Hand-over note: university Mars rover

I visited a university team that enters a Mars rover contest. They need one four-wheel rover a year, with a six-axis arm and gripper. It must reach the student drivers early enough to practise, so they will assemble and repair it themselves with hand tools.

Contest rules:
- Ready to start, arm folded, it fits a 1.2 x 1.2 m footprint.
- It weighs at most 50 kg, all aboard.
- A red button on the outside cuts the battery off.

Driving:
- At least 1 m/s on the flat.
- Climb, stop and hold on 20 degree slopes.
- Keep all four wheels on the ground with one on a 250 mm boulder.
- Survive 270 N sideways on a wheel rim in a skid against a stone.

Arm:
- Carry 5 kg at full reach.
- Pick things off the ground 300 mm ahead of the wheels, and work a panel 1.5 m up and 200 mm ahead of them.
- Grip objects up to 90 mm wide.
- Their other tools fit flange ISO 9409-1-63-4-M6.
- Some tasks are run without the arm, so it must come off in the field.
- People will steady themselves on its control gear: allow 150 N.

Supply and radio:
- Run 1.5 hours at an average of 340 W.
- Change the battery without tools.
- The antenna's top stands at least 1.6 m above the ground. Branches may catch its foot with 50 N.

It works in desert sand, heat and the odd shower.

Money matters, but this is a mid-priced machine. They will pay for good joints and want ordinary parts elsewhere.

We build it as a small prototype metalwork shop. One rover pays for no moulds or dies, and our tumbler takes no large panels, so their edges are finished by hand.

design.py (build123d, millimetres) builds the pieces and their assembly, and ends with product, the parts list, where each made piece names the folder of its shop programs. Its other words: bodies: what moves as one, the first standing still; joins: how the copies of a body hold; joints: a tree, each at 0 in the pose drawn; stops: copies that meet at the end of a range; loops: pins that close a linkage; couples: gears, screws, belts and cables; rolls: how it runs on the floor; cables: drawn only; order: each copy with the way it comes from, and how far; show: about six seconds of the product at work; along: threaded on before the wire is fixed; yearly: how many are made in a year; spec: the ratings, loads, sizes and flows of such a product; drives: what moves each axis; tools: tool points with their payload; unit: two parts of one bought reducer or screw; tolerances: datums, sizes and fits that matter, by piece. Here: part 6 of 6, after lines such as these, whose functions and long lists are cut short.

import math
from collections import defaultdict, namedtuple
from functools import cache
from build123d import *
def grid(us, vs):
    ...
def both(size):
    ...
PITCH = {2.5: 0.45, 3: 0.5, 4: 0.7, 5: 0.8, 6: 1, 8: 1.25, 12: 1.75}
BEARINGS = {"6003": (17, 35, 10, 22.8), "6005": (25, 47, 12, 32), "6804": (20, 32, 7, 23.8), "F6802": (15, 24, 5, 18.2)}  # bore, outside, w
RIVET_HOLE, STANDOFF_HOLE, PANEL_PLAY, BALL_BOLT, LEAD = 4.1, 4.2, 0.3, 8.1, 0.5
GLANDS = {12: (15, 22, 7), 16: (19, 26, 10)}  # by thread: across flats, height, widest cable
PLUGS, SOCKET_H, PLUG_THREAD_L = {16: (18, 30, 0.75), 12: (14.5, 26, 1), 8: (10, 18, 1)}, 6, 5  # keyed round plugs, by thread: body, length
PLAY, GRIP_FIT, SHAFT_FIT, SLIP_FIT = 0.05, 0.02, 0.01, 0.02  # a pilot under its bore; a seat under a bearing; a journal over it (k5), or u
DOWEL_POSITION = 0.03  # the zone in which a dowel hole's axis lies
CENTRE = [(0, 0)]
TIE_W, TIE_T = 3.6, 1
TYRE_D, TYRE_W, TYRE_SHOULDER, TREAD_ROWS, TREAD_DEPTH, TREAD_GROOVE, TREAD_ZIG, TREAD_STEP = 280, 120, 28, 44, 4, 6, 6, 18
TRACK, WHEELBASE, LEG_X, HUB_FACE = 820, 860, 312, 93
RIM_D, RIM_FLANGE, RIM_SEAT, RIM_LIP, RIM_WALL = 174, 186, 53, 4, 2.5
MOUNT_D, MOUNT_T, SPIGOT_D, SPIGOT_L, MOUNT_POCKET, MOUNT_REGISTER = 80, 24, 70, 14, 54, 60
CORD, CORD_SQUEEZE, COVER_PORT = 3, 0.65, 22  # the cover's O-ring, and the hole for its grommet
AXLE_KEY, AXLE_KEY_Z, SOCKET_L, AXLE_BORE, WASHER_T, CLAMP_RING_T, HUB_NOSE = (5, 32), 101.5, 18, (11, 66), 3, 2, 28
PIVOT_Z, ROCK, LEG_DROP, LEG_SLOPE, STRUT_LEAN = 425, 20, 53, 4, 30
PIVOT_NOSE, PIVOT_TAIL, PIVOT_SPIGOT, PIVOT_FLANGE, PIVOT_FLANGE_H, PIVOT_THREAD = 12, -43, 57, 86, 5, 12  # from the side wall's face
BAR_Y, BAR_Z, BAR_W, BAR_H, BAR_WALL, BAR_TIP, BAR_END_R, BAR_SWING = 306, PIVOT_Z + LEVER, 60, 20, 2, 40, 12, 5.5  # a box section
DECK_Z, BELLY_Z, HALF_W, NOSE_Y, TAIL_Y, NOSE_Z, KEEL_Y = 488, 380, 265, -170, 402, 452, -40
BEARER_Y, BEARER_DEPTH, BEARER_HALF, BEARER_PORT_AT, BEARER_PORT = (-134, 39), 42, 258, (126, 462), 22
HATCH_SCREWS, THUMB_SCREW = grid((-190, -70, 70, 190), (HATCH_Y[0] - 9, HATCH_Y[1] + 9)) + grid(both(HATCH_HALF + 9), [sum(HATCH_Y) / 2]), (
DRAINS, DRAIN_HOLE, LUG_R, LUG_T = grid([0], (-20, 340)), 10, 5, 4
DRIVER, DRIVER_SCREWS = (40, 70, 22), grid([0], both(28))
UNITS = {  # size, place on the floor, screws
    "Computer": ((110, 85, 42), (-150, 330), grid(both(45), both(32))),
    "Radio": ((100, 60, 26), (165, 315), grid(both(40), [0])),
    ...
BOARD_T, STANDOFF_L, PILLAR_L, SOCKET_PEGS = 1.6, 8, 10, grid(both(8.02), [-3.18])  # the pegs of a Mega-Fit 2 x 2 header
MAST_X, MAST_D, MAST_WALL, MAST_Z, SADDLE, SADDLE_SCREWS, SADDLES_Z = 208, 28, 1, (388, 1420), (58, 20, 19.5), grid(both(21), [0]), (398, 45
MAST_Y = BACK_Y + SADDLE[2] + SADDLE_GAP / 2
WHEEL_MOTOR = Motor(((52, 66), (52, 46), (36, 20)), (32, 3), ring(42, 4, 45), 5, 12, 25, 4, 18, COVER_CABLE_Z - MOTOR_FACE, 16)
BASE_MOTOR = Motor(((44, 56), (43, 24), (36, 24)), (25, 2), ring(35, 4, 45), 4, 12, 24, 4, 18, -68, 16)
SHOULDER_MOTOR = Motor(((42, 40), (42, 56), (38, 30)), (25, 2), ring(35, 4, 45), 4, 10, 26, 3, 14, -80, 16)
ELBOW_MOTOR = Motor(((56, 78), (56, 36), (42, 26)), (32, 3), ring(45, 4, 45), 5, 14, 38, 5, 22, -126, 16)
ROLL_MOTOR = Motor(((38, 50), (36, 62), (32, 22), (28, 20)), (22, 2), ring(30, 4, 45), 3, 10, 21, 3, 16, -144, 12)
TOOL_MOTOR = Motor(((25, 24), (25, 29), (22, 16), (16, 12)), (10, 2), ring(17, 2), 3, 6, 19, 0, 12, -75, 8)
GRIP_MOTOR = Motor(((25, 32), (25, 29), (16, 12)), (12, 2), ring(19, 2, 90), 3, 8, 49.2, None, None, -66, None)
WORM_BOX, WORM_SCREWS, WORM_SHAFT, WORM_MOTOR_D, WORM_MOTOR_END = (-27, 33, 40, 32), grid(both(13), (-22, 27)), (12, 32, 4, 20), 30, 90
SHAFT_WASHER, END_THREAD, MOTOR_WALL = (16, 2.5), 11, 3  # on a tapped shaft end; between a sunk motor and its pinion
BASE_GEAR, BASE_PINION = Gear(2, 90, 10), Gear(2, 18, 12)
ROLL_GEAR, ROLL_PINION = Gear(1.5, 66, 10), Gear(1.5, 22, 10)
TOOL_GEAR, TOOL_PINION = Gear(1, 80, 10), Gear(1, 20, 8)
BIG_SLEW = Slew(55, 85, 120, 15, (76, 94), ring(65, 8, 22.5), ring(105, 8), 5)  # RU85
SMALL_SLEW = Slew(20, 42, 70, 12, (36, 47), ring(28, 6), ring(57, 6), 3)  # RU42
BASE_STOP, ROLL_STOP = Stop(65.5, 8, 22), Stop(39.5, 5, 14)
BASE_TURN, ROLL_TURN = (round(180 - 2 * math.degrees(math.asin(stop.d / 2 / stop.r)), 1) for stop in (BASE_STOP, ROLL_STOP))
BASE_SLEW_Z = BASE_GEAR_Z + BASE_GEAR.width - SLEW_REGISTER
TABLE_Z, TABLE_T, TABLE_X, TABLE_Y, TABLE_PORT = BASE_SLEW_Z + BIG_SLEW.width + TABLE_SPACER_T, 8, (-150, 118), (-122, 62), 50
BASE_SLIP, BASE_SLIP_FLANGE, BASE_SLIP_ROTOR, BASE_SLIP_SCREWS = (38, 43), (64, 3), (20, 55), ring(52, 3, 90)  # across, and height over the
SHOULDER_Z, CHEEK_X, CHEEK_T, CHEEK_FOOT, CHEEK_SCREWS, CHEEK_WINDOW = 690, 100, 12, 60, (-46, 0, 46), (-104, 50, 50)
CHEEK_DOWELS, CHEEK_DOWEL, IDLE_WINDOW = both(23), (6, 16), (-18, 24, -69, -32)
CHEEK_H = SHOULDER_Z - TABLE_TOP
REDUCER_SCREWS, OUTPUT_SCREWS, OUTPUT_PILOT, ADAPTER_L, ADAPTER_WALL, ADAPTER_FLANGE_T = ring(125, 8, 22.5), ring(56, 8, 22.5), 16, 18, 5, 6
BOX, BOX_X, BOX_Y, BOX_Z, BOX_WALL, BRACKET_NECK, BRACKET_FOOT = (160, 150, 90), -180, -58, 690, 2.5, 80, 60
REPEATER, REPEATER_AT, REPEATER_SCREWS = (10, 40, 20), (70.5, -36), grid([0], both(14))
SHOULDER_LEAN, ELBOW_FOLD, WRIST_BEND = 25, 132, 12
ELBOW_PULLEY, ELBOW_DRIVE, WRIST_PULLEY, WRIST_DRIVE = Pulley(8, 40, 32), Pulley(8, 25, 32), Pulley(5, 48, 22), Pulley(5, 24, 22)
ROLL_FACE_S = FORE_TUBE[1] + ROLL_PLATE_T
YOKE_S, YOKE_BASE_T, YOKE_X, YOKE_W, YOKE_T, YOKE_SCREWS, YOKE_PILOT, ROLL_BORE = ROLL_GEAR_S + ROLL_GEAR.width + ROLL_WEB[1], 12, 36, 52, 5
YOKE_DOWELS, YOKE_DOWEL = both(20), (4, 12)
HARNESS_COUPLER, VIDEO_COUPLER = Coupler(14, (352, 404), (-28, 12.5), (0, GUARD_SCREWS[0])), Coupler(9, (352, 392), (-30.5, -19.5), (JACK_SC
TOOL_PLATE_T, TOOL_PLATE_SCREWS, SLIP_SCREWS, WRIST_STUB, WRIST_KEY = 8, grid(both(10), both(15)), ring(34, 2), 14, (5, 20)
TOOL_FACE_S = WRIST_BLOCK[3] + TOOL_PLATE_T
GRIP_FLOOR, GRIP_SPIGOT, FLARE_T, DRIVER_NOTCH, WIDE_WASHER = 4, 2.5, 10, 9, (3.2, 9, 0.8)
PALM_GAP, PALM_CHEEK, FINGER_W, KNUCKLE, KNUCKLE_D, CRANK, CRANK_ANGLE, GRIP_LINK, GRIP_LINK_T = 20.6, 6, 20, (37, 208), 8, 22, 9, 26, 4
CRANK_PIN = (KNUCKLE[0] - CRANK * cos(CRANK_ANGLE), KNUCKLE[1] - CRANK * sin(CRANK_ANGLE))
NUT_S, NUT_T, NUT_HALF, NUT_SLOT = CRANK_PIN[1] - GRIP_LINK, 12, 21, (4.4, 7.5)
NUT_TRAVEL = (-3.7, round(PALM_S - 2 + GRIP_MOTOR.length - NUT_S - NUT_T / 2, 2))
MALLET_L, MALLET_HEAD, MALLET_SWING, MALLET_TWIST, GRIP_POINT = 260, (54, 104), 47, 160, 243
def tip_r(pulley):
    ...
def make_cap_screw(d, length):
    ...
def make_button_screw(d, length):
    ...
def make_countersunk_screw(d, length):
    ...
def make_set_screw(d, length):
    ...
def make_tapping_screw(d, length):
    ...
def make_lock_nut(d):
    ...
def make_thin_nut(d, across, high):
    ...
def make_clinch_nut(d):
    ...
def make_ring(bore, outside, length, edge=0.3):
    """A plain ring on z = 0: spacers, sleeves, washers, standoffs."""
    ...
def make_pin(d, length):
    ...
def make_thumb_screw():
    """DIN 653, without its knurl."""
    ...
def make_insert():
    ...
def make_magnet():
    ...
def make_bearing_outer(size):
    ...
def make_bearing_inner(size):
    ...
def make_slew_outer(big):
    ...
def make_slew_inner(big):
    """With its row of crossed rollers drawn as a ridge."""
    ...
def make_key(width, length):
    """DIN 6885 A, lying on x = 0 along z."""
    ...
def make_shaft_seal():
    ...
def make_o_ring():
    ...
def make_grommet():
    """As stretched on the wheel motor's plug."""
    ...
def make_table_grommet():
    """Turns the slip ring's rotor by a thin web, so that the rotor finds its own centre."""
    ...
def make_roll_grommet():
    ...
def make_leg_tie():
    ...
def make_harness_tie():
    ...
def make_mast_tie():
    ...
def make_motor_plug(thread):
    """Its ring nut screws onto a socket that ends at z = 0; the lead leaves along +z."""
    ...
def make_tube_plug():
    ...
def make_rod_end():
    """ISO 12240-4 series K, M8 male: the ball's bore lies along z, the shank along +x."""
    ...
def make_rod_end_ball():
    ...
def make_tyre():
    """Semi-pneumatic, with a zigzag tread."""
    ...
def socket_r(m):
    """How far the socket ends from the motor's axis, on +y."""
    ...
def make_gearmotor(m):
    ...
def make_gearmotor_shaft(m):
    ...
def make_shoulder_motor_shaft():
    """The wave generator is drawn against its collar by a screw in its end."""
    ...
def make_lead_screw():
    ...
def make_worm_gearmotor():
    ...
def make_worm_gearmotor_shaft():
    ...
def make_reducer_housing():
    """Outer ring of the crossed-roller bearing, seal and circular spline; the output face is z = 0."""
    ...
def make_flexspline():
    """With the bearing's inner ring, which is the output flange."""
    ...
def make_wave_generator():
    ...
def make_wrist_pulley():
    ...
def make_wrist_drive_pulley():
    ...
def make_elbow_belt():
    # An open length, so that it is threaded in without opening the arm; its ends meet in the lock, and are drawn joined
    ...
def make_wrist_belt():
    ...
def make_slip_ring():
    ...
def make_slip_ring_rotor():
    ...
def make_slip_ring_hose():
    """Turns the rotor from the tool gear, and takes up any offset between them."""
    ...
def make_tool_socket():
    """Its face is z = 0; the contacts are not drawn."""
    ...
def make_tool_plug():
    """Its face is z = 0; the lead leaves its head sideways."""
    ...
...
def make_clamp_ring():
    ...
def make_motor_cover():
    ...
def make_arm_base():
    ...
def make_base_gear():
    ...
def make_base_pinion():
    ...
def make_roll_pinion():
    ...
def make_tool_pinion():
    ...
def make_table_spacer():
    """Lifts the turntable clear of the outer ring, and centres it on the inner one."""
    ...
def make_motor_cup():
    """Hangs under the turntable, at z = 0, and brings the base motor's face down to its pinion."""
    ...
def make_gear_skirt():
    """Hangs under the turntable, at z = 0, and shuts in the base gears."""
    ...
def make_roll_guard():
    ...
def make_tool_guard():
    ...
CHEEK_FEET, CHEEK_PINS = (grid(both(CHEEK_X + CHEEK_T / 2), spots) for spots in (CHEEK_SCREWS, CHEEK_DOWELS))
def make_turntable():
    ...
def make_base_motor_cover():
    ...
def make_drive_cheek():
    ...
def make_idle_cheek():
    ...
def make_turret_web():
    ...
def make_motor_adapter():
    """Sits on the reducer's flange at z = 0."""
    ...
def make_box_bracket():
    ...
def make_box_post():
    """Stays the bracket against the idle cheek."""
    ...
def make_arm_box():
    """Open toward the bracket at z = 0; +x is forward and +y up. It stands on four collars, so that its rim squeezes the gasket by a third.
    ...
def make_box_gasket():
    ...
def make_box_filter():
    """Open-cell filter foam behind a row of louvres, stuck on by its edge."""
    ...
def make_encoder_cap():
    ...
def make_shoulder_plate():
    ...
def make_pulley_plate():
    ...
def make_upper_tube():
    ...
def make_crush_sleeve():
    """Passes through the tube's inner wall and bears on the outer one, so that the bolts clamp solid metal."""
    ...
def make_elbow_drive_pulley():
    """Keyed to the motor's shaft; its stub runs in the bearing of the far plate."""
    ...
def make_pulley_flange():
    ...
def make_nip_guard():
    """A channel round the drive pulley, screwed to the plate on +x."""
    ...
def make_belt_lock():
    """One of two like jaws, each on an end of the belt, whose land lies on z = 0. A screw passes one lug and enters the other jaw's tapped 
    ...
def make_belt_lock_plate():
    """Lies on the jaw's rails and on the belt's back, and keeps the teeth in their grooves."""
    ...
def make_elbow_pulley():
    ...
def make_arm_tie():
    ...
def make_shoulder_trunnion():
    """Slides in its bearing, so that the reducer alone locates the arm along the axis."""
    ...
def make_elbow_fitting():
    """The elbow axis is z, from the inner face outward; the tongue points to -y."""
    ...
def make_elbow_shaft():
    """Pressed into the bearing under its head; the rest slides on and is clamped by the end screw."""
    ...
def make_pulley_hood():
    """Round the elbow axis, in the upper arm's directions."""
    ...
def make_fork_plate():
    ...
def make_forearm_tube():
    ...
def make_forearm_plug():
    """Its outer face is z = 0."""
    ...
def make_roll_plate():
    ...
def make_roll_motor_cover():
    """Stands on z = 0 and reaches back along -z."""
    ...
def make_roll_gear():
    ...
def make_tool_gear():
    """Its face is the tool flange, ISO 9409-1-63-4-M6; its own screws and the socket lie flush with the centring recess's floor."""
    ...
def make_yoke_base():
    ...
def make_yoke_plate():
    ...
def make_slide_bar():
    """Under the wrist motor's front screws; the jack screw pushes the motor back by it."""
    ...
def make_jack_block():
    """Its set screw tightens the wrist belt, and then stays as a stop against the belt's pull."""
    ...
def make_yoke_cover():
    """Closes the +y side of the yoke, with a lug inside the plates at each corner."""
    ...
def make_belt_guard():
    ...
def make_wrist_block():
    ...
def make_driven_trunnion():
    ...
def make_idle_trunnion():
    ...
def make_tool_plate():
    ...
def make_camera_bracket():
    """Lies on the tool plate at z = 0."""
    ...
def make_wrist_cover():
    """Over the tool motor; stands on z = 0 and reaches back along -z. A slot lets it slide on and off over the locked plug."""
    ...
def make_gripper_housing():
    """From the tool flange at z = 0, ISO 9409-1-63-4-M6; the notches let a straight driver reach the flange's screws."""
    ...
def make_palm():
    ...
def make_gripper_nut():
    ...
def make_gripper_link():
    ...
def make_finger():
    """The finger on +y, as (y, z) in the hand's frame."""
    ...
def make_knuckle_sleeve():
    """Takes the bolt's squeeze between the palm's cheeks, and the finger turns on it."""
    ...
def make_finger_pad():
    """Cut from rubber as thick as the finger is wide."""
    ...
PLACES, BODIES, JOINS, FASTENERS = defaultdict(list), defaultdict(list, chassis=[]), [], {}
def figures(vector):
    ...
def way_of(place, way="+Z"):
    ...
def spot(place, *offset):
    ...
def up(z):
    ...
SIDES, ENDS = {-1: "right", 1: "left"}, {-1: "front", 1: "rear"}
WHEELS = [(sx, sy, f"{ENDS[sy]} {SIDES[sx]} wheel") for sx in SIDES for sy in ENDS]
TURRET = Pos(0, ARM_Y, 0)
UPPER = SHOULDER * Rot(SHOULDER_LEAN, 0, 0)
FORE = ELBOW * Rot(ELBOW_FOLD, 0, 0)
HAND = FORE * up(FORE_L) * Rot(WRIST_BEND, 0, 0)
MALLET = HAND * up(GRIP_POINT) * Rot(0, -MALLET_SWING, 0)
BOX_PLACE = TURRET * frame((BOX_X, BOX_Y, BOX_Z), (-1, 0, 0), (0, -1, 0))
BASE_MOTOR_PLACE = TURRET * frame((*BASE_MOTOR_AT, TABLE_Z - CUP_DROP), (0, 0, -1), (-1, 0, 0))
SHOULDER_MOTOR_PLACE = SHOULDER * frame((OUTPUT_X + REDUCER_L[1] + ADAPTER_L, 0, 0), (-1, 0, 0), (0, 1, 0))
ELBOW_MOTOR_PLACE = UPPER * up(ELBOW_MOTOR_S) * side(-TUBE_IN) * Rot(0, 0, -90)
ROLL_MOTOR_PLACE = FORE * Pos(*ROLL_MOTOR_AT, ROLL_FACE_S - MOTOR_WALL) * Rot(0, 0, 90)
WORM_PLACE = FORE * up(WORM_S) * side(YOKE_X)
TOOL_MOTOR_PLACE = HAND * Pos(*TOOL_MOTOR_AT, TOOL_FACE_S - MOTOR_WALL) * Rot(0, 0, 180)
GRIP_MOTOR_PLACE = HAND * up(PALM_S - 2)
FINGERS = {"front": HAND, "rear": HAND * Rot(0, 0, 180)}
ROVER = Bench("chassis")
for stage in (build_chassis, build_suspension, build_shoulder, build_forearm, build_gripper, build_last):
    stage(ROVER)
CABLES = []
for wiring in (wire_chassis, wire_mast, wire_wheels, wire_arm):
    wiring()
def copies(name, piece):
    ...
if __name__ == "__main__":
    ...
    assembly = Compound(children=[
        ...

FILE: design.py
        *copies("Bearing 6003 outer", make_bearing_outer("6003")),  # Bearing 6003 outer
        *copies("Bearing 6003 inner", make_bearing_inner("6003")),  # Bearing 6003 inner
        *copies("Axle spacer", make_axle_spacer()),  # Axle spacer
        *copies("Axle", make_axle()),  # Axle
        *copies("Shaft seal", make_shaft_seal()),  # Shaft seal
        *copies("Sleeve", make_sleeve()),  # Sleeve
        *copies("Motor cover", make_motor_cover()),  # Motor cover
        *copies("O-ring", make_o_ring()),  # O-ring
        *copies("Grommet", make_grommet()),  # Grommet
        *copies("Drive mount", make_drive_mount()),  # Drive mount
        *copies("Wheel gearmotor", make_gearmotor(WHEEL_MOTOR)),  # Wheel gearmotor
        *copies("Wheel gearmotor shaft", make_gearmotor_shaft(WHEEL_MOTOR)),  # Wheel gearmotor shaft
        *copies("Axle key", make_key(*AXLE_KEY)),  # Axle key
        *copies("Hub", make_hub()),  # Hub
        *copies("End washer", make_end_washer()),  # End washer
        *copies("Leg", make_leg()),  # Leg
        *copies("Knee", make_knee()),  # Knee
        *copies("Strut", make_strut()),  # Strut
        *copies("Tube plug", make_tube_plug()),  # Tube plug
        *copies("Tube block", make_tube_block()),  # Tube block
        *copies("Rocker spacer", make_rocker_spacer()),  # Rocker spacer
        *copies("Link", make_link()),  # Link
        *copies("Jam nut", make_thin_nut(8, 13, 4)),  # Jam nut
        *copies("Rod end", make_rod_end()),  # Rod end
        *copies("Rod end ball", make_rod_end_ball()),  # Rod end ball
        *copies("Ball spacer", make_ball_spacer()),  # Ball spacer
        *copies("Bar spacer", make_bar_spacer()),  # Bar spacer
        *copies("Post collar", make_post_collar()),  # Post collar
        *copies("Bar post", make_bar_post()),  # Bar post
        *copies("Differential bar", make_differential_bar()),  # Differential bar
        *copies("Bar bush", make_bar_bush()),  # Bar bush
        *copies("Bar washer", make_bar_washer()),  # Bar washer
        *copies("Rim", make_rim()),  # Rim
        *copies("Tyre", make_tyre()),  # Tyre
        *copies("Clamp ring", make_clamp_ring()),  # Clamp ring
        *copies("Arm base", make_arm_base()),  # Arm base
        *copies("Base gear", make_base_gear()),  # Base gear
        *copies("Base ring outer", make_slew_outer(True)),  # Base ring outer
        *copies("Base ring inner", make_slew_inner(True)),  # Base ring inner
        *copies("Table spacer", make_table_spacer()),  # Table spacer
        *copies("Turntable", make_turntable()),  # Turntable
        *copies("Motor cup", make_motor_cup()),  # Motor cup
        *copies("Base gearmotor", make_gearmotor(BASE_MOTOR)),  # Base gearmotor
        *copies("Base gearmotor shaft", make_gearmotor_shaft(BASE_MOTOR)),  # Base gearmotor shaft
        *copies("Base pinion", make_base_pinion()),  # Base pinion
        *copies("Gear skirt", make_gear_skirt()),  # Gear skirt
        *copies("Base motor cover", make_base_motor_cover()),  # Base motor cover
        *copies("Idle cheek", make_idle_cheek()),  # Idle cheek
        *copies("Drive cheek", make_drive_cheek()),  # Drive cheek
        *copies("Turret web", make_turret_web()),  # Turret web
        *copies("Table grommet", make_table_grommet()),  # Table grommet
        *copies("Shoulder plate", make_shoulder_plate()),  # Shoulder plate
        *copies("Shoulder trunnion", make_shoulder_trunnion()),  # Shoulder trunnion
        *copies("Magnet", make_magnet()),  # Magnet
        *copies("Upper tube", make_upper_tube()),  # Upper tube
        *copies("Crush sleeve", make_crush_sleeve()),  # Crush sleeve
        *copies("Elbow fitting", make_elbow_fitting()),  # Elbow fitting
        *copies("Pulley plate", make_pulley_plate()),  # Pulley plate
        *copies("Elbow gearmotor", make_gearmotor(ELBOW_MOTOR)),  # Elbow gearmotor
        *copies("Elbow gearmotor shaft", make_gearmotor_shaft(ELBOW_MOTOR)),  # Elbow gearmotor shaft
        *copies("Elbow drive pulley", make_elbow_drive_pulley()),  # Elbow drive pulley
        *copies("Pulley flange", make_pulley_flange()),  # Pulley flange
        *copies("Arm tie", make_arm_tie()),  # Arm tie
        *copies("Elbow shaft", make_elbow_shaft()),  # Elbow shaft
        *copies("Forearm tube", make_forearm_tube()),  # Forearm tube
        *copies("Forearm plug", make_forearm_plug()),  # Forearm plug
        *copies("Fork plate", make_fork_plate()),  # Fork plate
        *copies("Elbow pulley", make_elbow_pulley()),  # Elbow pulley
        *copies("Bearing 6804 outer", make_bearing_outer("6804")),  # Bearing 6804 outer
        *copies("Bearing 6804 inner", make_bearing_inner("6804")),  # Bearing 6804 inner
        *copies("Elbow belt", make_elbow_belt()),  # Elbow belt
        *copies("Belt lock", make_belt_lock()),  # Belt lock
        *copies("Belt lock plate", make_belt_lock_plate()),  # Belt lock plate
        *copies("Nip guard", make_nip_guard()),  # Nip guard
        *copies("Pulley hood", make_pulley_hood()),  # Pulley hood
        *copies("Encoder cap", make_encoder_cap()),  # Encoder cap
        *copies("Encoder board", make_encoder_board()),  # Encoder board
        *copies("Reducer housing", make_reducer_housing()),  # Reducer housing
        *copies("Flexspline", make_flexspline()),  # Flexspline
        *copies("Wave generator", make_wave_generator()),  # Wave generator
        *copies("Motor adapter", make_motor_adapter()),  # Motor adapter
        *copies("Shoulder gearmotor", make_gearmotor(SHOULDER_MOTOR)),  # Shoulder gearmotor
        *copies("Shoulder gearmotor shaft", make_shoulder_motor_shaft()),  # Shoulder gearmotor shaft
        *copies("Shaft washer", make_shaft_washer()),  # Shaft washer
        *copies("Motor plug M16", make_motor_plug(16)),  # Motor plug M16
        *copies("Motor plug M12", make_motor_plug(12)),  # Motor plug M12
        *copies("Motor plug M8", make_motor_plug(8)),  # Motor plug M8
        *copies("Arm box", make_arm_box()),  # Arm box
        *copies("Insert", make_insert()),  # Insert
        *copies("Arm switch", make_push_button()),  # Arm switch
        *copies("Arm switch nut", make_thin_nut(12, 14, 3)),  # Arm switch nut
        *copies("Arm plug", make_arm_plug()),  # Arm plug
        *copies("Video plug", make_arm_plug()),  # Video plug
        *copies("Harness plug", make_harness_plug()),  # Harness plug
        *copies("Camera plug", make_camera_plug()),  # Camera plug
        *copies("Arm plug nut", make_thin_nut(20, 23, 4)),  # Arm plug nut
        *copies("Box filter", make_box_filter()),  # Box filter
        *copies("Box gasket", make_box_gasket()),  # Box gasket
        *copies("Box bracket", make_box_bracket()),  # Box bracket
        *copies("Standoff", make_ring(3, STANDOFF_HOLE, STANDOFF_L, 0)),  # Standoff
        *copies("Box post", make_box_post()),  # Box post
        *copies("Video repeater", make_unit(REPEATER, REPEATER_SCREWS)),  # Video repeater
        *copies("Arm board", make_arm_board()),  # Arm board
        *copies("Roll plate", make_roll_plate()),  # Roll plate
        *copies("Roll gearmotor", make_gearmotor(ROLL_MOTOR)),  # Roll gearmotor
        *copies("Roll gearmotor shaft", make_gearmotor_shaft(ROLL_MOTOR)),  # Roll gearmotor shaft
        *copies("Roll motor cover", make_roll_motor_cover()),  # Roll motor cover
        *copies("Roll pinion", make_roll_pinion()),  # Roll pinion
        *copies("Roll guard", make_roll_guard()),  # Roll guard
        *copies("Wrist ring outer", make_slew_outer(False)),  # Wrist ring outer
        *copies("Wrist ring inner", make_slew_inner(False)),  # Wrist ring inner
        *copies("Roll gear", make_roll_gear()),  # Roll gear
        *copies("Roll grommet", make_roll_grommet()),  # Roll grommet
        *copies("Yoke base", make_yoke_base()),  # Yoke base
        *copies("Yoke plate", make_yoke_plate()),  # Yoke plate
        *copies("Coupler clip", make_coupler_clip(HARNESS_COUPLER)),  # Coupler clip
        *copies("Harness coupler", make_coupler(HARNESS_COUPLER)),  # Harness coupler
        *copies("Video clip", make_coupler_clip(VIDEO_COUPLER)),  # Video clip
        *copies("Video coupler", make_coupler(VIDEO_COUPLER)),  # Video coupler
        *copies("Bearing F6802 outer", make_bearing_outer("F6802")),  # Bearing F6802 outer
        *copies("Bearing F6802 inner", make_bearing_inner("F6802")),  # Bearing F6802 inner
        *copies("Wrist gearmotor", make_worm_gearmotor()),  # Wrist gearmotor
        *copies("Wrist gearmotor shaft", make_worm_gearmotor_shaft()),  # Wrist gearmotor shaft
        *copies("Slide bar", make_slide_bar()),  # Slide bar
        *copies("Jack block", make_jack_block()),  # Jack block
        *copies("Wrist block", make_wrist_block()),  # Wrist block
        *copies("Driven trunnion", make_driven_trunnion()),  # Driven trunnion
        *copies("Idle trunnion", make_idle_trunnion()),  # Idle trunnion
        *copies("Slip ring", make_slip_ring()),  # Slip ring
        *copies("Slip ring rotor", make_slip_ring_rotor()),  # Slip ring rotor
        *copies("Slip ring hose", make_slip_ring_hose()),  # Slip ring hose
        *copies("Tool plate", make_tool_plate()),  # Tool plate
        *copies("Tool gearmotor", make_gearmotor(TOOL_MOTOR)),  # Tool gearmotor
        *copies("Tool gearmotor shaft", make_gearmotor_shaft(TOOL_MOTOR)),  # Tool gearmotor shaft
        *copies("Camera", make_camera()),  # Camera
        *copies("Camera bracket", make_camera_bracket()),  # Camera bracket
        *copies("Wrist cover", make_wrist_cover()),  # Wrist cover
        *copies("Tool pinion", make_tool_pinion()),  # Tool pinion
        *copies("Tool guard", make_tool_guard()),  # Tool guard
        *copies("Tool gear", make_tool_gear()),  # Tool gear
        *copies("Tool socket", make_tool_socket()),  # Tool socket
        *copies("Tool plug", make_tool_plug()),  # Tool plug
        *copies("Yoke cover", make_yoke_cover()),  # Yoke cover
        *copies("Wrist key", make_key(*WRIST_KEY)),  # Wrist key
        *copies("Wrist pulley", make_wrist_pulley()),  # Wrist pulley
        *copies("Wrist drive pulley", make_wrist_drive_pulley()),  # Wrist drive pulley
        *copies("Wrist belt", make_wrist_belt()),  # Wrist belt
        *copies("Belt guard", make_belt_guard()),  # Belt guard
        *copies("Gripper housing", make_gripper_housing()),  # Gripper housing
        *copies("Palm", make_palm()),  # Palm
        *copies("Gripper gearmotor", make_gearmotor(GRIP_MOTOR)),  # Gripper gearmotor
        *copies("Gripper lead screw", make_lead_screw()),  # Gripper lead screw
        *copies("Wide washer", make_ring(*WIDE_WASHER, 0)),  # Wide washer
        *copies("Gripper nut", make_gripper_nut()),  # Gripper nut
        *copies("Gripper link", make_gripper_link()),  # Gripper link
        *copies("Gripper pin", make_pin(4, FINGER_W)),  # Gripper pin
        *copies("Finger", make_finger()),  # Finger
        *copies("Knuckle sleeve", make_knuckle_sleeve()),  # Knuckle sleeve
        *copies("Finger pad", make_finger_pad()),  # Finger pad
        *copies("Mast", make_mast()),  # Mast
        *copies("Camera pod", make_camera_pod()),  # Camera pod
        *copies("Camera nut", make_thin_nut(12, 15, 3)),  # Camera nut
        *copies("Antenna", make_antenna()),  # Antenna
        *copies("Mast saddle", make_mast_saddle()),  # Mast saddle
        *copies("Mast tie", make_mast_tie()),  # Mast tie
        *copies("Leg tie", make_leg_tie()),  # Leg tie
        *copies("Harness tie", make_harness_tie()),  # Harness tie
        *copies("Battery", make_battery()),  # Battery
        *copies("Battery plug", make_battery_plug()),  # Battery plug
        *copies("Battery strap", make_battery_strap()),  # Battery strap
        *copies("Battery pad", make_battery_pad()),  # Battery pad
        *copies("Hatch gasket", make_hatch_gasket()),  # Hatch gasket
        *copies("Hatch", make_hatch()),  # Hatch
        *copies("Thumb screw", make_thumb_screw()),  # Thumb screw
        *copies("Mallet", make_mallet()),  # Mallet
        *copies("Button screw M3x6", make_button_screw(3, 6)),  # Button screw M3x6
        *copies("Button screw M3x8", make_button_screw(3, 8)),  # Button screw M3x8
        *copies("Button screw M3x10", make_button_screw(3, 10)),  # Button screw M3x10
        *copies("Button screw M4x6", make_button_screw(4, 6)),  # Button screw M4x6
        *copies("Button screw M4x8", make_button_screw(4, 8)),  # Button screw M4x8
        *copies("Button screw M4x10", make_button_screw(4, 10)),  # Button screw M4x10
        *copies("Button screw M4x12", make_button_screw(4, 12)),  # Button screw M4x12
        *copies("Button screw M4x14", make_button_screw(4, 14)),  # Button screw M4x14
        *copies("Button screw M5x10", make_button_screw(5, 10)),  # Button screw M5x10
        *copies("Button screw M5x16", make_button_screw(5, 16)),  # Button screw M5x16
        *copies("Button screw M6x10", make_button_screw(6, 10)),  # Button screw M6x10
        *copies("Button screw M6x16", make_button_screw(6, 16)),  # Button screw M6x16
        *copies("Button screw M6x20", make_button_screw(6, 20)),  # Button screw M6x20
        *copies("Button screw M8x20", make_button_screw(8, 20)),  # Button screw M8x20
        *copies("Cap screw M3x6", make_cap_screw(3, 6)),  # Cap screw M3x6
        *copies("Cap screw M3x8", make_cap_screw(3, 8)),  # Cap screw M3x8
        *copies("Cap screw M3x12", make_cap_screw(3, 12)),  # Cap screw M3x12
        *copies("Cap screw M3x14", make_cap_screw(3, 14)),  # Cap screw M3x14
        *copies("Cap screw M3x16", make_cap_screw(3, 16)),  # Cap screw M3x16
        *copies("Cap screw M3x30", make_cap_screw(3, 30)),  # Cap screw M3x30
        *copies("Cap screw M4x10", make_cap_screw(4, 10)),  # Cap screw M4x10
        *copies("Cap screw M4x12", make_cap_screw(4, 12)),  # Cap screw M4x12
        *copies("Cap screw M4x14", make_cap_screw(4, 14)),  # Cap screw M4x14
        *copies("Cap screw M4x20", make_cap_screw(4, 20)),  # Cap screw M4x20
        *copies("Cap screw M4x35", make_cap_screw(4, 35)),  # Cap screw M4x35
        *copies("Cap screw M5x10", make_cap_screw(5, 10)),  # Cap screw M5x10
        *copies("Cap screw M5x12", make_cap_screw(5, 12)),  # Cap screw M5x12
        *copies("Cap screw M5x16", make_cap_screw(5, 16)),  # Cap screw M5x16
        *copies("Cap screw M5x20", make_cap_screw(5, 20)),  # Cap screw M5x20
        *copies("Cap screw M5x25", make_cap_screw(5, 25)),  # Cap screw M5x25
        *copies("Cap screw M5x30", make_cap_screw(5, 30)),  # Cap screw M5x30
        *copies("Cap screw M5x35", make_cap_screw(5, 35)),  # Cap screw M5x35
        *copies("Cap screw M5x40", make_cap_screw(5, 40)),  # Cap screw M5x40
        *copies("Cap screw M5x50", make_cap_screw(5, 50)),  # Cap screw M5x50
        *copies("Cap screw M6x14", make_cap_screw(6, 14)),  # Cap screw M6x14
        *copies("Cap screw M6x16", make_cap_screw(6, 16)),  # Cap screw M6x16
        *copies("Cap screw M6x20", make_cap_screw(6, 20)),  # Cap screw M6x20
        *copies("Cap screw M6x30", make_cap_screw(6, 30)),  # Cap screw M6x30
        *copies("Cap screw M6x55", make_cap_screw(6, 55)),  # Cap screw M6x55
        *copies("Cap screw M8x16", make_cap_screw(8, 16)),  # Cap screw M8x16
        *copies("Cap screw M8x20", make_cap_screw(8, 20)),  # Cap screw M8x20
        *copies("Cap screw M8x35", make_cap_screw(8, 35)),  # Cap screw M8x35
        *copies("Cap screw M8x55", make_cap_screw(8, 55)),  # Cap screw M8x55
        *copies("Cap screw M8x70", make_cap_screw(8, 70)),  # Cap screw M8x70
        *copies("Clinch nut M4", make_clinch_nut(4)),  # Clinch nut M4
        *copies("Clinch nut M5", make_clinch_nut(5)),  # Clinch nut M5
        *copies("Clinch nut M6", make_clinch_nut(6)),  # Clinch nut M6
        *copies("Countersunk screw M3x8", make_countersunk_screw(3, 8)),  # Countersunk screw M3x8
        *copies("Countersunk screw M3x16", make_countersunk_screw(3, 16)),  # Countersunk screw M3x16
        *copies("Countersunk screw M4x12", make_countersunk_screw(4, 12)),  # Countersunk screw M4x12
        *copies("Countersunk screw M4x16", make_countersunk_screw(4, 16)),  # Countersunk screw M4x16
        *copies("Dowel 4x12", make_pin(4, 12)),  # Dowel 4x12
        *copies("Dowel 5x14", make_pin(5, 14)),  # Dowel 5x14
        *copies("Dowel 6x12", make_pin(6, 12)),  # Dowel 6x12
        *copies("Dowel 6x16", make_pin(6, 16)),  # Dowel 6x16
        *copies("Dowel 8x22", make_pin(8, 22)),  # Dowel 8x22
        *copies("Lock nut M4", make_lock_nut(4)),  # Lock nut M4
        *copies("Lock nut M5", make_lock_nut(5)),  # Lock nut M5
        *copies("Lock nut M6", make_lock_nut(6)),  # Lock nut M6
        *copies("Lock nut M8", make_lock_nut(8)),  # Lock nut M8
        *copies("Set screw M3x4", make_set_screw(3, 4)),  # Set screw M3x4
        *copies("Set screw M4x4", make_set_screw(4, 4)),  # Set screw M4x4
        *copies("Set screw M4x8", make_set_screw(4, 8)),  # Set screw M4x8
        *copies("Set screw M4x16", make_set_screw(4, 16)),  # Set screw M4x16
        *copies("Tapping screw 2.2x6.5", make_tapping_screw(2.2, 6.5)),  # Tapping screw 2.2x6.5
        *copies("Tapping screw 2.9x16", make_tapping_screw(2.9, 16)),  # Tapping screw 2.9x16
        *copies("Tapping screw 2.9x22", make_tapping_screw(2.9, 22)),  # Tapping screw 2.9x22
        *copies("Tapping screw 4.8x13", make_tapping_screw(4.8, 13)),  # Tapping screw 4.8x13
    ])

# ================================================================ the product
ALU, SHEET, HARD, STEEL, STAINLESS, NYLON = "aluminium 6061-T6", "aluminium 5052-H32", "aluminium 7075-T6", "steel C45", "stainless steel 303", "PA12"
BRIGHT, BLACK, PALE, DARK = "aluminium", "#141416 paint", "#b4b8c4 plastic", "#1b1b1d plastic"
MADE = {
    (SHEET, BRIGHT): ("Deck", "Right wall", "Left wall", "Bearer", "Doubler", "Hatch", "Battery tray", "Battery strap", "Deck stiffener", "Camera bracket"),
    (SHEET, BLACK): ("Belly", "Turret web", "Box bracket"),
    (ALU, BRIGHT): ("Cross tube", "Rocker plate", "Rocker spacer", "Tube block", "Pivot housing", "Pivot spacer", "Link", "Differential bar", "Hub", "Clamp ring", "Axle spacer", "Turntable", "Motor adapter",
                    "Stop post", "Mast backing", "Table spacer", "Box post", "Crush sleeve", "Pulley flange", "Elbow pulley", "Battery post", "Post collar", "Motor cup",
                    "Shoulder plate", "Pulley plate", "Arm tie", "Elbow fitting", "Fork plate", "Forearm plug", "Roll plate", "Yoke base", "Yoke plate", "Wrist block", "Tool plate",
                    "Stop backing", "Base backing", "Belt lock", "Belt lock plate", "Slide bar", "Jack block"),
    (ALU, BLACK): ("Mast", "Drive mount", "Bearing housing", "Arm base", "Drive cheek", "Idle cheek", "Upper tube", "Forearm tube", "Gripper housing"),
    (ALU, "#3a3c42 paint"): ("Leg", "Knee", "Strut"),
    (HARD, BRIGHT): ("Pivot shaft", "Shoulder trunnion", "Elbow shaft", "Driven trunnion", "Idle trunnion", "Elbow drive pulley"),
    (HARD, "black anodised"): ("Base gear", "Roll gear", "Tool gear", "Bar post"),
    (STEEL, "zinc steel"): ("Axle",),
    (STAINLESS, "stainless steel"): ("Sleeve", "End washer", "Ball spacer", "Bar spacer", "Shaft washer", "Bar washer", "Knuckle sleeve"),
    ("stainless steel 420", "stainless steel"): ("Base pinion", "Roll pinion", "Tool pinion"),
    ("stainless steel 304", "stainless steel"): ("Gripper link",),
    ("phosphor bronze", "bronze"): ("Bar bush", "Gripper nut"),
    (NYLON, DARK): ("Rim", "Mast saddle", "Belt guard", "Gear skirt", "Fan cowl", "Stop box"),
    (NYLON, PALE): ("Arm box", "Nip guard", "Encoder cap", "Pulley hood", "Roll motor cover", "Yoke cover", "Roll guard"),
    (NYLON, "#85868c plastic"): ("Wrist cover", "Tool guard"),
    (NYLON, "#2b3c9a plastic"): ("Motor cover",),
    (NYLON, "#1c2a66 plastic"): ("Finger",),
    (NYLON, "#6e1a1a plastic"): ("Base motor cover",),
    (NYLON, "#d6cc48 plastic"): ("Palm",),
    (NYLON, "#4a2f66 plastic"): ("Camera pod",),
    ("rubber EPDM", "black rubber"): ("Finger pad",),
    ("foam", "black rubber"): ("Hatch gasket", "Battery pad", "Box gasket", "Box filter", "Fan filter"),
    ("FR4", "green plastic"): ("Power board", "Arm board", "Encoder board"),
}
PIECES = {name: {"folder": name.lower().replace(" ", "_"), "material": material, "finish": finish} for (material, finish), names in MADE.items() for name in names}
PIECES |= {name: {"bought": size} for name, size in FASTENERS.items()}


def threads(d, spots, start, end, pitch=None, male=False):
    return [{"male": male, "d": d, "pitch": pitch or PITCH[d], "from": [*s, start], "to": [*s, end]} for s in spots]


def bought(piece, name, grams, finish="steel", material="steel", **more):
    PIECES[piece] = {"bought": name, "grams": grams, "finish": finish, "material": material, **more}


PIECES["Pivot shaft"]["threads"] = threads(25, CENTRE, PIVOT_TAIL - 1.5, PIVOT_TAIL - PIVOT_THREAD, 1.5, True)
for piece, size in {"Rivet": "RIVET 4x4.5", "Standoff": f"STANDOFF M3x{STANDOFF_L}", "Insert": "INSERT M3x4", "Jam nut": "ISO4035 M8",
                    "Magnet": "MAGNET 6x3", "Gripper pin": f"ISO2338 4x{FINGER_W}", "O-ring": f"ORING {SPIGOT_D}x{CORD}"}.items():
    PIECES[piece] = {"bought": size}
for size in ("6003", "6005", "6804"):
    name = "ball bearing {}-2RS {} x {} x {}".format(size, *BEARINGS[size][:3])  # sealed against sand, and greased for life
    PIECES[f"Bearing {size} outer"] = PIECES[f"Bearing {size} inner"] = {"bought": name, "finish": "steel", "material": "steel"}
bought("Bearing F6802 outer", "flanged ball bearing F6802-2RS 15 x 24 x 5", 6)
bought("Bearing F6802 inner", "flanged ball bearing F6802-2RS 15 x 24 x 5", 3)
for piece, s, outer, inner in (("Base ring", BIG_SLEW, 620, 380), ("Wrist ring", SMALL_SLEW, 190, 100)):
    name = f"sealed crossed-roller bearing RU{s.split}, {s.bore} x {s.outside} x {s.width}, with mounting holes"
    bought(f"{piece} outer", name, outer)
    bought(f"{piece} inner", name, inner, threads=threads(s.thread, s.inner, s.width, 0))
for piece, m, name, grams in (
        ("Wheel", WHEEL_MOTOR, "brushless motor 24 V 170 W with planetary gearhead 50:1, 16 N m, 80 rpm, power-off brake, Hall sensors", 1250),
        ("Base", BASE_MOTOR, "brushless motor 24 V 50 W with planetary gearhead 120:1, 10.5 N m, 25 rpm, 600 N radial at 12 mm, power-off brake, multi-turn absolute encoder", 710),
        ("Shoulder", SHOULDER_MOTOR, "brushless motor 24 V 70 W with planetary gearhead 12:1, 2.2 N m, 250 rpm, 300 N thrust, power-off brake, encoder", 760),
        ("Elbow", ELBOW_MOTOR, "brushless motor 24 V 45 W with planetary gearhead 500:1, 40 N m, 6 rpm, power-off brake, encoder", 1350),
        ("Roll", ROLL_MOTOR, "DC motor 24 V 20 W with planetary gearhead 120:1, 5.4 N m, 25 rpm, 350 N radial at 10 mm, power-off brake, multi-turn absolute RS-485 encoder", 500),
        ("Tool", TOOL_MOTOR, "DC motor 24 V 9 W with planetary gearhead 100:1, 1 N m, 60 rpm, power-off brake, multi-turn absolute RS-485 encoder", 145),
        ("Gripper", GRIP_MOTOR, "DC motor 24 V 12 W with gearhead 60:1, 0.9 N m, 100 rpm, multi-turn absolute RS-485 encoder, M8 lead screw on thrust bearings", 130)):
    sockets = [{"male": True, "d": m.plug, "pitch": PLUGS[m.plug][2], "from": [0, socket_r(m), m.socket], "to": [0, socket_r(m) - SOCKET_H, m.socket]}] if m.plug else []
    bought(f"{piece} gearmotor", name, grams, threads=threads(m.thread, m.screws, 0, -2.5 * m.thread) + sockets)
    if m.drive is None:
        bought("Gripper lead screw", name, 25, threads=threads(m.shaft, CENTRE, 4, m.length, male=True) + threads(4, CENTRE, m.length, m.length - END_THREAD))
    else:
        bought(f"{piece} gearmotor shaft", name, round(0.0062 * m.shaft ** 2 * (m.length + 20)))
PIECES["Shoulder gearmotor shaft"]["threads"] = threads(4, CENTRE, SHOULDER_MOTOR.length, SHOULDER_MOTOR.length - END_THREAD)
for d, poles, grams in ((16, "3 x 20 A and 8 signal poles", 16), (12, "8 poles, 2 A", 9), (8, "8 poles, 1.5 A", 4)):
    bought(f"Motor plug M{d}", f"keyed round plug M{d}, {poles}", grams, DARK, "PA6", threads=threads(d, CENTRE, -PLUG_THREAD_L, 0, PLUGS[d][2]))
name = "DC motor 24 V 25 W with self-locking worm gearbox 240:1, 8.5 N m, 12.5 rpm"
bought("Wrist gearmotor", name, 350, threads=threads(4, WORM_SCREWS, 0, -10))
bought("Wrist gearmotor shaft", name, 45)
name = "strain wave reducer size 32, 100:1, 178 N m rated, 433 N m peak, light housing with crossed-roller bearing"
bought("Reducer housing", name, 1250)
bought("Flexspline", name, 720, threads=threads(8, OUTPUT_SCREWS, 0, 17))
bought("Wave generator", name, 230)
bought("Wrist pulley", "timing pulley 5MGT for 20 wide, 48 teeth, webbed, with steel hub, keyed bore 14", 190, BRIGHT, "aluminium", threads=[{"male": False, "d": 4, "pitch": PITCH[4], "from": [-tip_r(WRIST_PULLEY), 0, 0], "to": [-WRIST_STUB / 2, 0, 0]}])
bought("Wrist drive pulley", "timing pulley 5MGT for 20 wide, 24 teeth, keyed bore 12", 55, BRIGHT, "aluminium", threads=[{"male": False, "d": 4, "pitch": PITCH[4], "from": [-tip_r(WRIST_DRIVE), 0, 0], "to": [-WORM_SHAFT[0] / 2, 0, 0]}])
bought("Elbow belt", "toothed belt H8M x 30, ISO 13050, with aramid cord, open length of 156 teeth", 176, "black rubber", "rubber")
bought("Wrist belt", "toothed belt 5MGT x 20, 108 teeth", 44, "black rubber", "rubber")
bought("Pillar", f"hexagon spacer M3 x {PILLAR_L}, tapped through", 1.5, "brass", "brass", threads=threads(3, CENTRE, 0, PILLAR_L))
bought("Slip ring", "capsule slip ring 22, 8 ways, 2 A", 25, DARK, "plastic")
bought("Slip ring rotor", "capsule slip ring 22, 8 ways, 2 A", 5, DARK, "plastic")
bought("Slip ring hose", "silicone rubber hose 8 x 12", 3, "black rubber", "silicone rubber")
name = "capsule slip ring 38, 2 ways of 20 A, CAN, and screened ways for USB 2.0"
bought("Base slip ring", name, 85, DARK, "plastic")
bought("Base slip ring rotor", name, 25, DARK, "plastic")
bought("Tool socket", "keyed press-in socket 12, 6 spring contacts, 2 A", 2, DARK, "plastic")
bought("Tool plug", "keyed press-in plug 12, 6 contacts, 2 A", 2, DARK, "plastic")
bought("Harness coupler", "keyed push-pull plug and socket 14, 16 poles, 2 A", 22, DARK, "plastic")
bought("Video coupler", "screened push-pull plug and socket 9, USB 2.0", 12, "nickel", "brass")
bought("Coupler clip", "P-clip 14", 1.5, DARK, "PA6")
bought("Video clip", "P-clip 9", 1, DARK, "PA6")
bought("Video repeater", "USB 2.0 repeater in a screened case, fed by the bus, 5 V 0.3 W", 15, BLACK, "aluminium", threads=threads(3, REPEATER_SCREWS, 0, 8))
bought("Wide washer", "washer ISO 7093 M3", 0.35)
bought("Thumb screw", "knurled thumb screw DIN 653 M4 x 8, aluminium", 2.2, BRIGHT, "aluminium", threads=threads(THUMB_SCREW[0], CENTRE, 0, -THUMB_SCREW[1], male=True))
bought("Rod end", "rod end M8 male, ISO 12240-4", 30, threads=[{"male": True, "d": 8, "pitch": PITCH[8], "from": [17, 0, 0], "to": [42, 0, 0]}])
bought("Rod end ball", "rod end M8 male, ISO 12240-4", 10)
bought("Tyre", "semi-pneumatic turf tyre 280 x 120", 1000, "#3c3a39 rubber", "rubber")
bought("Shaft seal", "radial shaft seal 22 x 35 x 7, NBR", 7, "black rubber", "rubber NBR")
bought("Grommet", "rubber grommet 17 x 22 x 4", 2, "black rubber", "rubber")
for piece, hole, grams in (("Port grommet", BEARER_PORT, 1), ("Roll grommet", ROLL_BORE, 2)):
    bought(piece, f"open rubber grommet for hole {hole}", grams, "black rubber", "rubber")
bought("Drain valve", f"duckbill drain grommet for hole {DRAIN_HOLE}", 1, "black rubber", "rubber EPDM")
bought("Table grommet", f"membrane grommet for hole {TABLE_PORT}, bore {BASE_SLIP_ROTOR[0]}", 6, "black rubber", "rubber")
for piece, length in (("Leg tie", 140), ("Harness tie", 200), ("Mast tie", 120)):
    bought(piece, f"cable tie {length} x {TIE_W}", length / 200, DARK, "PA6", flexible=True)
for piece, d, grams in (("Gland", 12, 4), ("Large gland", 16, 7)):
    bought(piece, f"cable gland M{d} x 1.5 for cables to {GLANDS[d][2]} mm", grams, DARK, "PA6", threads=threads(d, CENTRE, 0, -8, 1.5, True))
    bought(f"{piece} nut", f"gland nut M{d} x 1.5", grams / 4, DARK, "PA6", threads=threads(d, CENTRE, 0, 5, 1.5))
bought("Tube plug", "ribbed plug for tube 34 x 5", 4, DARK, "TPE")
bought("Buffer", "polyurethane rubber bush 16 x 25 x 18, 90 Shore A", 6, "black rubber", "rubber")
bought("Slotted nut", "self-locking slotted nut KM 5, M25 x 1.5", 25, threads=threads(25, CENTRE, 0, 7, 1.5))
bought("Axle key", "parallel key DIN 6885 A 5 x 5 x 32", 6)
bought("Wrist key", "parallel key DIN 6885 A 5 x 5 x 20", 4)
bought("Battery", "lithium-ion battery pack 25.9 V 20 Ah 100 A, 28 high-drain cells 21700 in a hard case, with protection board, thermistor and socket", 2500, "#23407a plastic", "plastic")

bought("Battery plug", "keyed anti-spark battery plug, 2 poles, 120 A", 30, "#d6cc48 plastic", "PA6")
bought("Motor driver", "brushless motor driver 24 V, 20 A, 40 A peak, CAN, brake output, over-voltage trip and safe-torque-off input that both drop the brake", 80, BLACK, "aluminium", threads=threads(3, DRIVER_SCREWS, 0, 8))
for piece, name, grams in (("Computer", "embedded computer 9 to 36 V 20 W, CAN, Ethernet, USB", 420), ("Radio", "2.4 GHz radio 12 V 6 W", 180), ("Navigation unit", "GNSS and inertial unit 12 V 1 W", 35),
                           ("Contactor", "contactor 100 A, coil 24 V 3 W", 190), ("Main fuse", "fuse holder with MIDI fuse 80 A and blade fuse 2 A", 50)):
    bought(piece, name, grams, DARK, "aluminium" if piece in ("Computer", "Radio") else "plastic", threads=threads(3, UNITS[piece][2], 0, 8))
bought("Fan", "fan 60 x 15, 12 V 1 W", 35, DARK, "plastic")
bought("Stop button", "latching emergency stop switch 22 mm, 2 NC, 24 V 5 A", 55, "#8a1c18 plastic", "plastic", threads=threads(22, CENTRE, 0, -14, 1, True))
bought("Stop button nut", "panel nut M22 x 1", 6, threads=threads(22, CENTRE, 0, 4, 1))
bought("Arm switch", "latching push switch 12 mm, 36 V 2 A", 10, "#262a48 plastic", "plastic", threads=threads(12, CENTRE, 0, -10, 0.75, True))
bought("Arm switch nut", "panel nut M12 x 0.75", 1.3, threads=threads(12, CENTRE, 0, 3, 0.75))
bought("Arm plug", "keyed circular socket M20 with right-angle plug, 25 A", 40, "#8c2420 plastic", "PA6", threads=threads(20, CENTRE, 0, -12, 1, True))
bought("Video plug", "keyed, screened circular socket M20 with right-angle plug, USB 2.0", 40, "#8c2420 plastic", "PA6", threads=threads(20, CENTRE, 0, -12, 1, True))
bought("Harness plug", "keyed circular socket M20 with straight plug, 18 poles, 3 A", 35, DARK, "PA6", threads=threads(20, CENTRE, 0, -12, 1, True))
bought("Camera plug", "screened push-pull socket M12 with straight plug, USB 2.0", 16, "nickel", "brass", threads=threads(12, CENTRE, 0, -10, 1, True))
bought("Arm plug nut", "panel nut M20 x 1", 5, threads=threads(20, CENTRE, 0, 4, 1))
bought("Camera", "USB bullet camera 14 mm, 5 V 1 W", 15, BLACK, "aluminium", threads=threads(12, CENTRE, 0, 10, 1, True))
bought("Camera nut", "panel nut M12 x 1", 2, BLACK, threads=threads(12, CENTRE, 0, 3, 1))
bought("Antenna", "2.4 GHz omnidirectional antenna with GNSS cap", 280, DARK, "plastic")
bought("Mallet", "dead-blow mallet 2 lb", 900, "#e8703c plastic", "plastic", prop=True)


def hinge(name, parent, child, place, way="+Z", **more):
    return {"name": name, "type": "hinge", "on": parent, "moves": child, "at": figures(place.position), "axis": way_of(place, way), **more}


JOINTS = [
    *[hinge(f"{name} rocker", "chassis", f"{name} rocker", Pos(sx * (HALF_W - 15), 0, PIVOT_Z), "+X", range=[-ROCK, ROCK]) for sx, name in SIDES.items()],
    hinge("bar", "chassis", "bar", Pos(0, BAR_Y, BAR_Z), range=[-BAR_SWING, BAR_SWING]),
    *[{"name": f"{name} link", "type": "ball", "on": f"{name} rocker", "moves": f"{name} link", "at": [sx * LEG_X, 0, BAR_Z], "axis": [1, 0, 0], "range": {"tilt": [-3, 3], "lean": [-3, 3], "turn": [-22, 22]}} for sx, name in SIDES.items()],
    *[hinge(name, f"{SIDES[sx]} rocker", name, Pos(sx * (LEG_X + 55), sy * WHEELBASE / 2, TYRE_D / 2), "+X") for sx, sy, name in WHEELS],
    hinge("base", "chassis", "turret", TURRET * up(BASE_SLEW_Z + 8), range=[-BASE_TURN, BASE_TURN]),
    hinge("base pinion", "turret", "base pinion", BASE_MOTOR_PLACE, "-Z"),
    hinge("shoulder", "turret", "upper arm", UPPER, "+X", range=[-80 - SHOULDER_LEAN, 100 - SHOULDER_LEAN]),
    hinge("shoulder rotor", "turret", "shoulder rotor", SHOULDER_MOTOR_PLACE, "-Z"),
    hinge("elbow", "upper arm", "forearm", FORE, "+X", range=[-20 - ELBOW_FOLD, 150 - ELBOW_FOLD]),
    hinge("elbow drive", "upper arm", "elbow drive", ELBOW_MOTOR_PLACE),
    hinge("forearm roll", "forearm", "yoke", FORE * up(ROLL_FACE_S + 4), range=[-ROLL_TURN, ROLL_TURN]),
    hinge("roll pinion", "forearm", "roll pinion", ROLL_MOTOR_PLACE),
    hinge("wrist pitch", "yoke", "wrist", HAND, "+X", range=[-90 - WRIST_BEND, 90 - WRIST_BEND]),
    hinge("wrist drive", "yoke", "wrist drive", WORM_PLACE),
    hinge("tool roll", "wrist", "hand", HAND * up(TOOL_FACE_S + 4)),
    hinge("tool pinion", "wrist", "tool pinion", TOOL_MOTOR_PLACE),
    hinge("gripper", "hand", "lead screw", GRIP_MOTOR_PLACE, "-Z", range=[round(t * 360 / PITCH[8]) for t in NUT_TRAVEL]),
    {"name": "gripper nut", "type": "slide", "on": "hand", "moves": "gripper nut", "at": spot(HAND, 0, 0, NUT_S), "axis": way_of(HAND), "range": list(NUT_TRAVEL)},
    *[hinge(f"{name} finger", "hand", f"{name} finger", place * Pos(0, *KNUCKLE), "-X", range=[-10, 29]) for name, place in FINGERS.items()],
    *[hinge(f"{name} finger link", "gripper nut", f"{name} finger link", place * Pos(0, CRANK_PIN[0], NUT_S), "-X", range=[-5, 5]) for name, place in FINGERS.items()],
    {"name": "mallet", "type": "slide", "on": "hand", "moves": "mallet", "at": figures(MALLET.position), "axis": way_of(MALLET), "range": [0, 90], "loose": True, "holds_by": ["Finger pad-1", "Mallet-1"]},
]
ratio = lambda wheel, pinion: wheel.teeth / pinion.teeth


def dowelled(seat, d, holes):
    """A piece's seat, and a point on the axis of each dowel hole; each pair is reamed in one set-up."""
    return {"general": "ISO 2768-mK", "datums": [list(seat)], "features": [{"at": list(hole), "d": d, "position": DOWEL_POSITION} for hole in holes]}


TOLERANCES = {
    "Turntable": dowelled((CHEEK_X, CHEEK_DOWELS[1] / 2, TABLE_T), CHEEK_DOWEL[0], [(*pin, TABLE_T / 2) for pin in CHEEK_PINS]),
    **dict.fromkeys(("Drive cheek", "Idle cheek"), dowelled((CHEEK_DOWELS[1] / 2, -CHEEK_H, CHEEK_T / 2), CHEEK_DOWEL[0] + SLIP_FIT, [(x, TABLE_T / 2 - CHEEK_H, CHEEK_T / 2) for x in CHEEK_DOWELS])),
    "Yoke base": dowelled((YOKE_X, 0, YOKE_BASE_T / 2), YOKE_DOWEL[0], [(x, y, YOKE_BASE_T / 2) for x, y in grid(both(YOKE_X - YOKE_T / 2), YOKE_DOWELS)]),
    "Yoke plate": dowelled((0, YOKE_S + YOKE_BASE_T / 2, 0), YOKE_DOWEL[0] + SLIP_FIT, [(x, YOKE_S + YOKE_BASE_T / 2, YOKE_T / 2) for x in YOKE_DOWELS]),
}

product = {
    "name": "University Mars rover with six-axis arm",
    "yearly": 1,
    "pieces": PIECES,
    "bodies": dict(BODIES),
    "joins": JOINS,
    "tolerances": TOLERANCES,
    "joints": JOINTS,
    "stops": [{"joint": f"{name} rocker", "at": sign * ROCK, "between": [f"Rocker plate-{2 * k + 1}", f"Buffer-{2 * k + (2 if sign * sx > 0 else 1)}"]} for k, (sx, name) in enumerate(SIDES.items()) for sign in both(1)]
    + [{"joint": joint, "at": sign * turn, "between": [f"Dowel {stop.d}x{stop.length}-{k}" for k in (2, 1)]}
       for joint, stop, turn in (("base", BASE_STOP, BASE_TURN), ("forearm roll", ROLL_STOP, ROLL_TURN)) for sign in both(1)]
    + [{"joint": "gripper nut", "at": NUT_TRAVEL[1], "between": ["Gripper nut-1", "Shaft washer-2"]}],
    "loops": [{"between": [f"{name} link", "bar"], "type": "ball", "at": [sx * LEG_X, BAR_Y, BAR_Z], "axis": [0, 0, 1]} for sx, name in SIDES.items()]
    + [{"between": [f"{name} finger link", f"{name} finger"], "at": spot(place, 0, *CRANK_PIN), "axis": way_of(place, "+X")} for name, place in FINGERS.items()],
    "couples": [
        {"follows": "base pinion", "drive": "base", "ratio": ratio(BASE_GEAR, BASE_PINION), "between": ["Base pinion-1", "Base gear-1"]},
        {"follows": "shoulder rotor", "drive": "shoulder", "ratio": -100, "between": ["Wave generator-1", "Flexspline-1"], "unit": True},
        {"follows": "elbow drive", "drive": "elbow", "between": ["Elbow drive pulley-1", "Elbow pulley-1"], "belt": "Elbow belt-1"},
        {"follows": "roll pinion", "drive": "forearm roll", "ratio": -ratio(ROLL_GEAR, ROLL_PINION), "between": ["Roll pinion-1", "Roll gear-1"]},
        {"follows": "wrist drive", "drive": "wrist pitch", "between": ["Wrist drive pulley-1", "Wrist pulley-1"], "belt": "Wrist belt-1"},
        {"follows": "tool pinion", "drive": "tool roll", "ratio": -ratio(TOOL_GEAR, TOOL_PINION), "between": ["Tool pinion-1", "Tool gear-1"]},
        {"follows": "gripper nut", "drive": "gripper", "ratio": PITCH[8] / 360, "between": ["Gripper nut-1", "Gripper lead screw-1"]},
    ],
    "drives": [
        *[{"joint": name, "by": [f"Wheel gearmotor-{k}", f"Wheel gearmotor shaft-{k}"], "rated": 16, "peak": 32, "speed": 480, "brake": True} for k, (_, _, name) in enumerate(WHEELS, 1)],
        {"joint": "base", "by": ["Base gearmotor-1", "Base gearmotor shaft-1"], "rated": 50, "peak": 75, "speed": 30, "brake": True},
        {"joint": "shoulder", "by": ["Shoulder gearmotor-1", "Shoulder gearmotor shaft-1"], "rated": 155, "peak": 300, "speed": 15, "brake": True},
        {"joint": "elbow", "by": ["Elbow gearmotor-1", "Elbow gearmotor shaft-1"], "rated": 60.8, "peak": 91, "speed": 22.5, "brake": True},
        {"joint": "forearm roll", "by": ["Roll gearmotor-1", "Roll gearmotor shaft-1"], "rated": 15.4, "peak": 22, "speed": 50, "brake": True},
        {"joint": "wrist pitch", "by": ["Wrist gearmotor-1", "Wrist gearmotor shaft-1"], "rated": 16, "peak": 22, "speed": 37.5},
        {"joint": "tool roll", "by": ["Tool gearmotor-1", "Tool gearmotor shaft-1"], "rated": 3.8, "peak": 7, "speed": 90, "brake": True},
        {"joint": "gripper", "by": ["Gripper gearmotor-1", "Gripper lead screw-1"], "rated": 0.9, "peak": 1.5, "speed": 600},
    ],
    "tools": [{"on": "Palm-1", "at": spot(HAND, 0, 0, GRIP_POINT), "payload_kg": 5}],
    "rolls": {"along": [0, -1, 0], "wheels": [[name, f"Tyre-{k}"] for k, (_, _, name) in enumerate(WHEELS, 1)]},
    "cables": CABLES,
    "order": ROVER.steps,
    "show": [
        {"move": {"roll": 500}, "seconds": 0.8},  # the wheels turn only with the arm drawn in
        {"move": {"shoulder": -10, "elbow": -25}, "seconds": 1.5},
        {"move": {"base": 55, "shoulder": 30, "elbow": -90, "wrist pitch": 30, "forearm roll": 40}, "seconds": 1.5},
        {"move": {"base": 10, "shoulder": 45, "elbow": -80, "wrist pitch": 10, "forearm roll": -30, "tool roll": 200}, "seconds": 1.5},
        {"move": {"gripper": 2900}, "seconds": 0.7},
        {"move": {"gripper": 0, "base": 0, "shoulder": -5, "elbow": -15, "wrist pitch": 0, "forearm roll": 0, "tool roll": 360}, "seconds": 1.5},
    ],
    "spec": {
        "grams": 48000,
        "volts": 25.9, "watts": 340, "run_hours": 1.5,
        "mates": [["Tool gear-1", "PCD 63"]],
        "loads": [  # the payload; a skid against a stone; a branch at the mast's top; a hand on the arm box
            {"on": "Palm-1", "newtons": 50, "way": [0, 0, -1], "at": spot(HAND, 0, 0, KNUCKLE[1])},
            {"on": "Rim-1", "newtons": 270, "way": [1, 0, 0], "at": [-TRACK / 2, -WHEELBASE / 2, (TYRE_D - RIM_D) / 2]},
            {"on": "Mast-1", "newtons": 50, "way": [0, 1, 0], "at": [MAST_X, MAST_Y, MAST_Z[1]]},
            {"on": "Arm box-1", "newtons": 150, "way": [1, 0, 0], "at": spot(BOX_PLACE, 0, BOX[1] / 2 - 7, BOX[2])},
        ],
    },
}
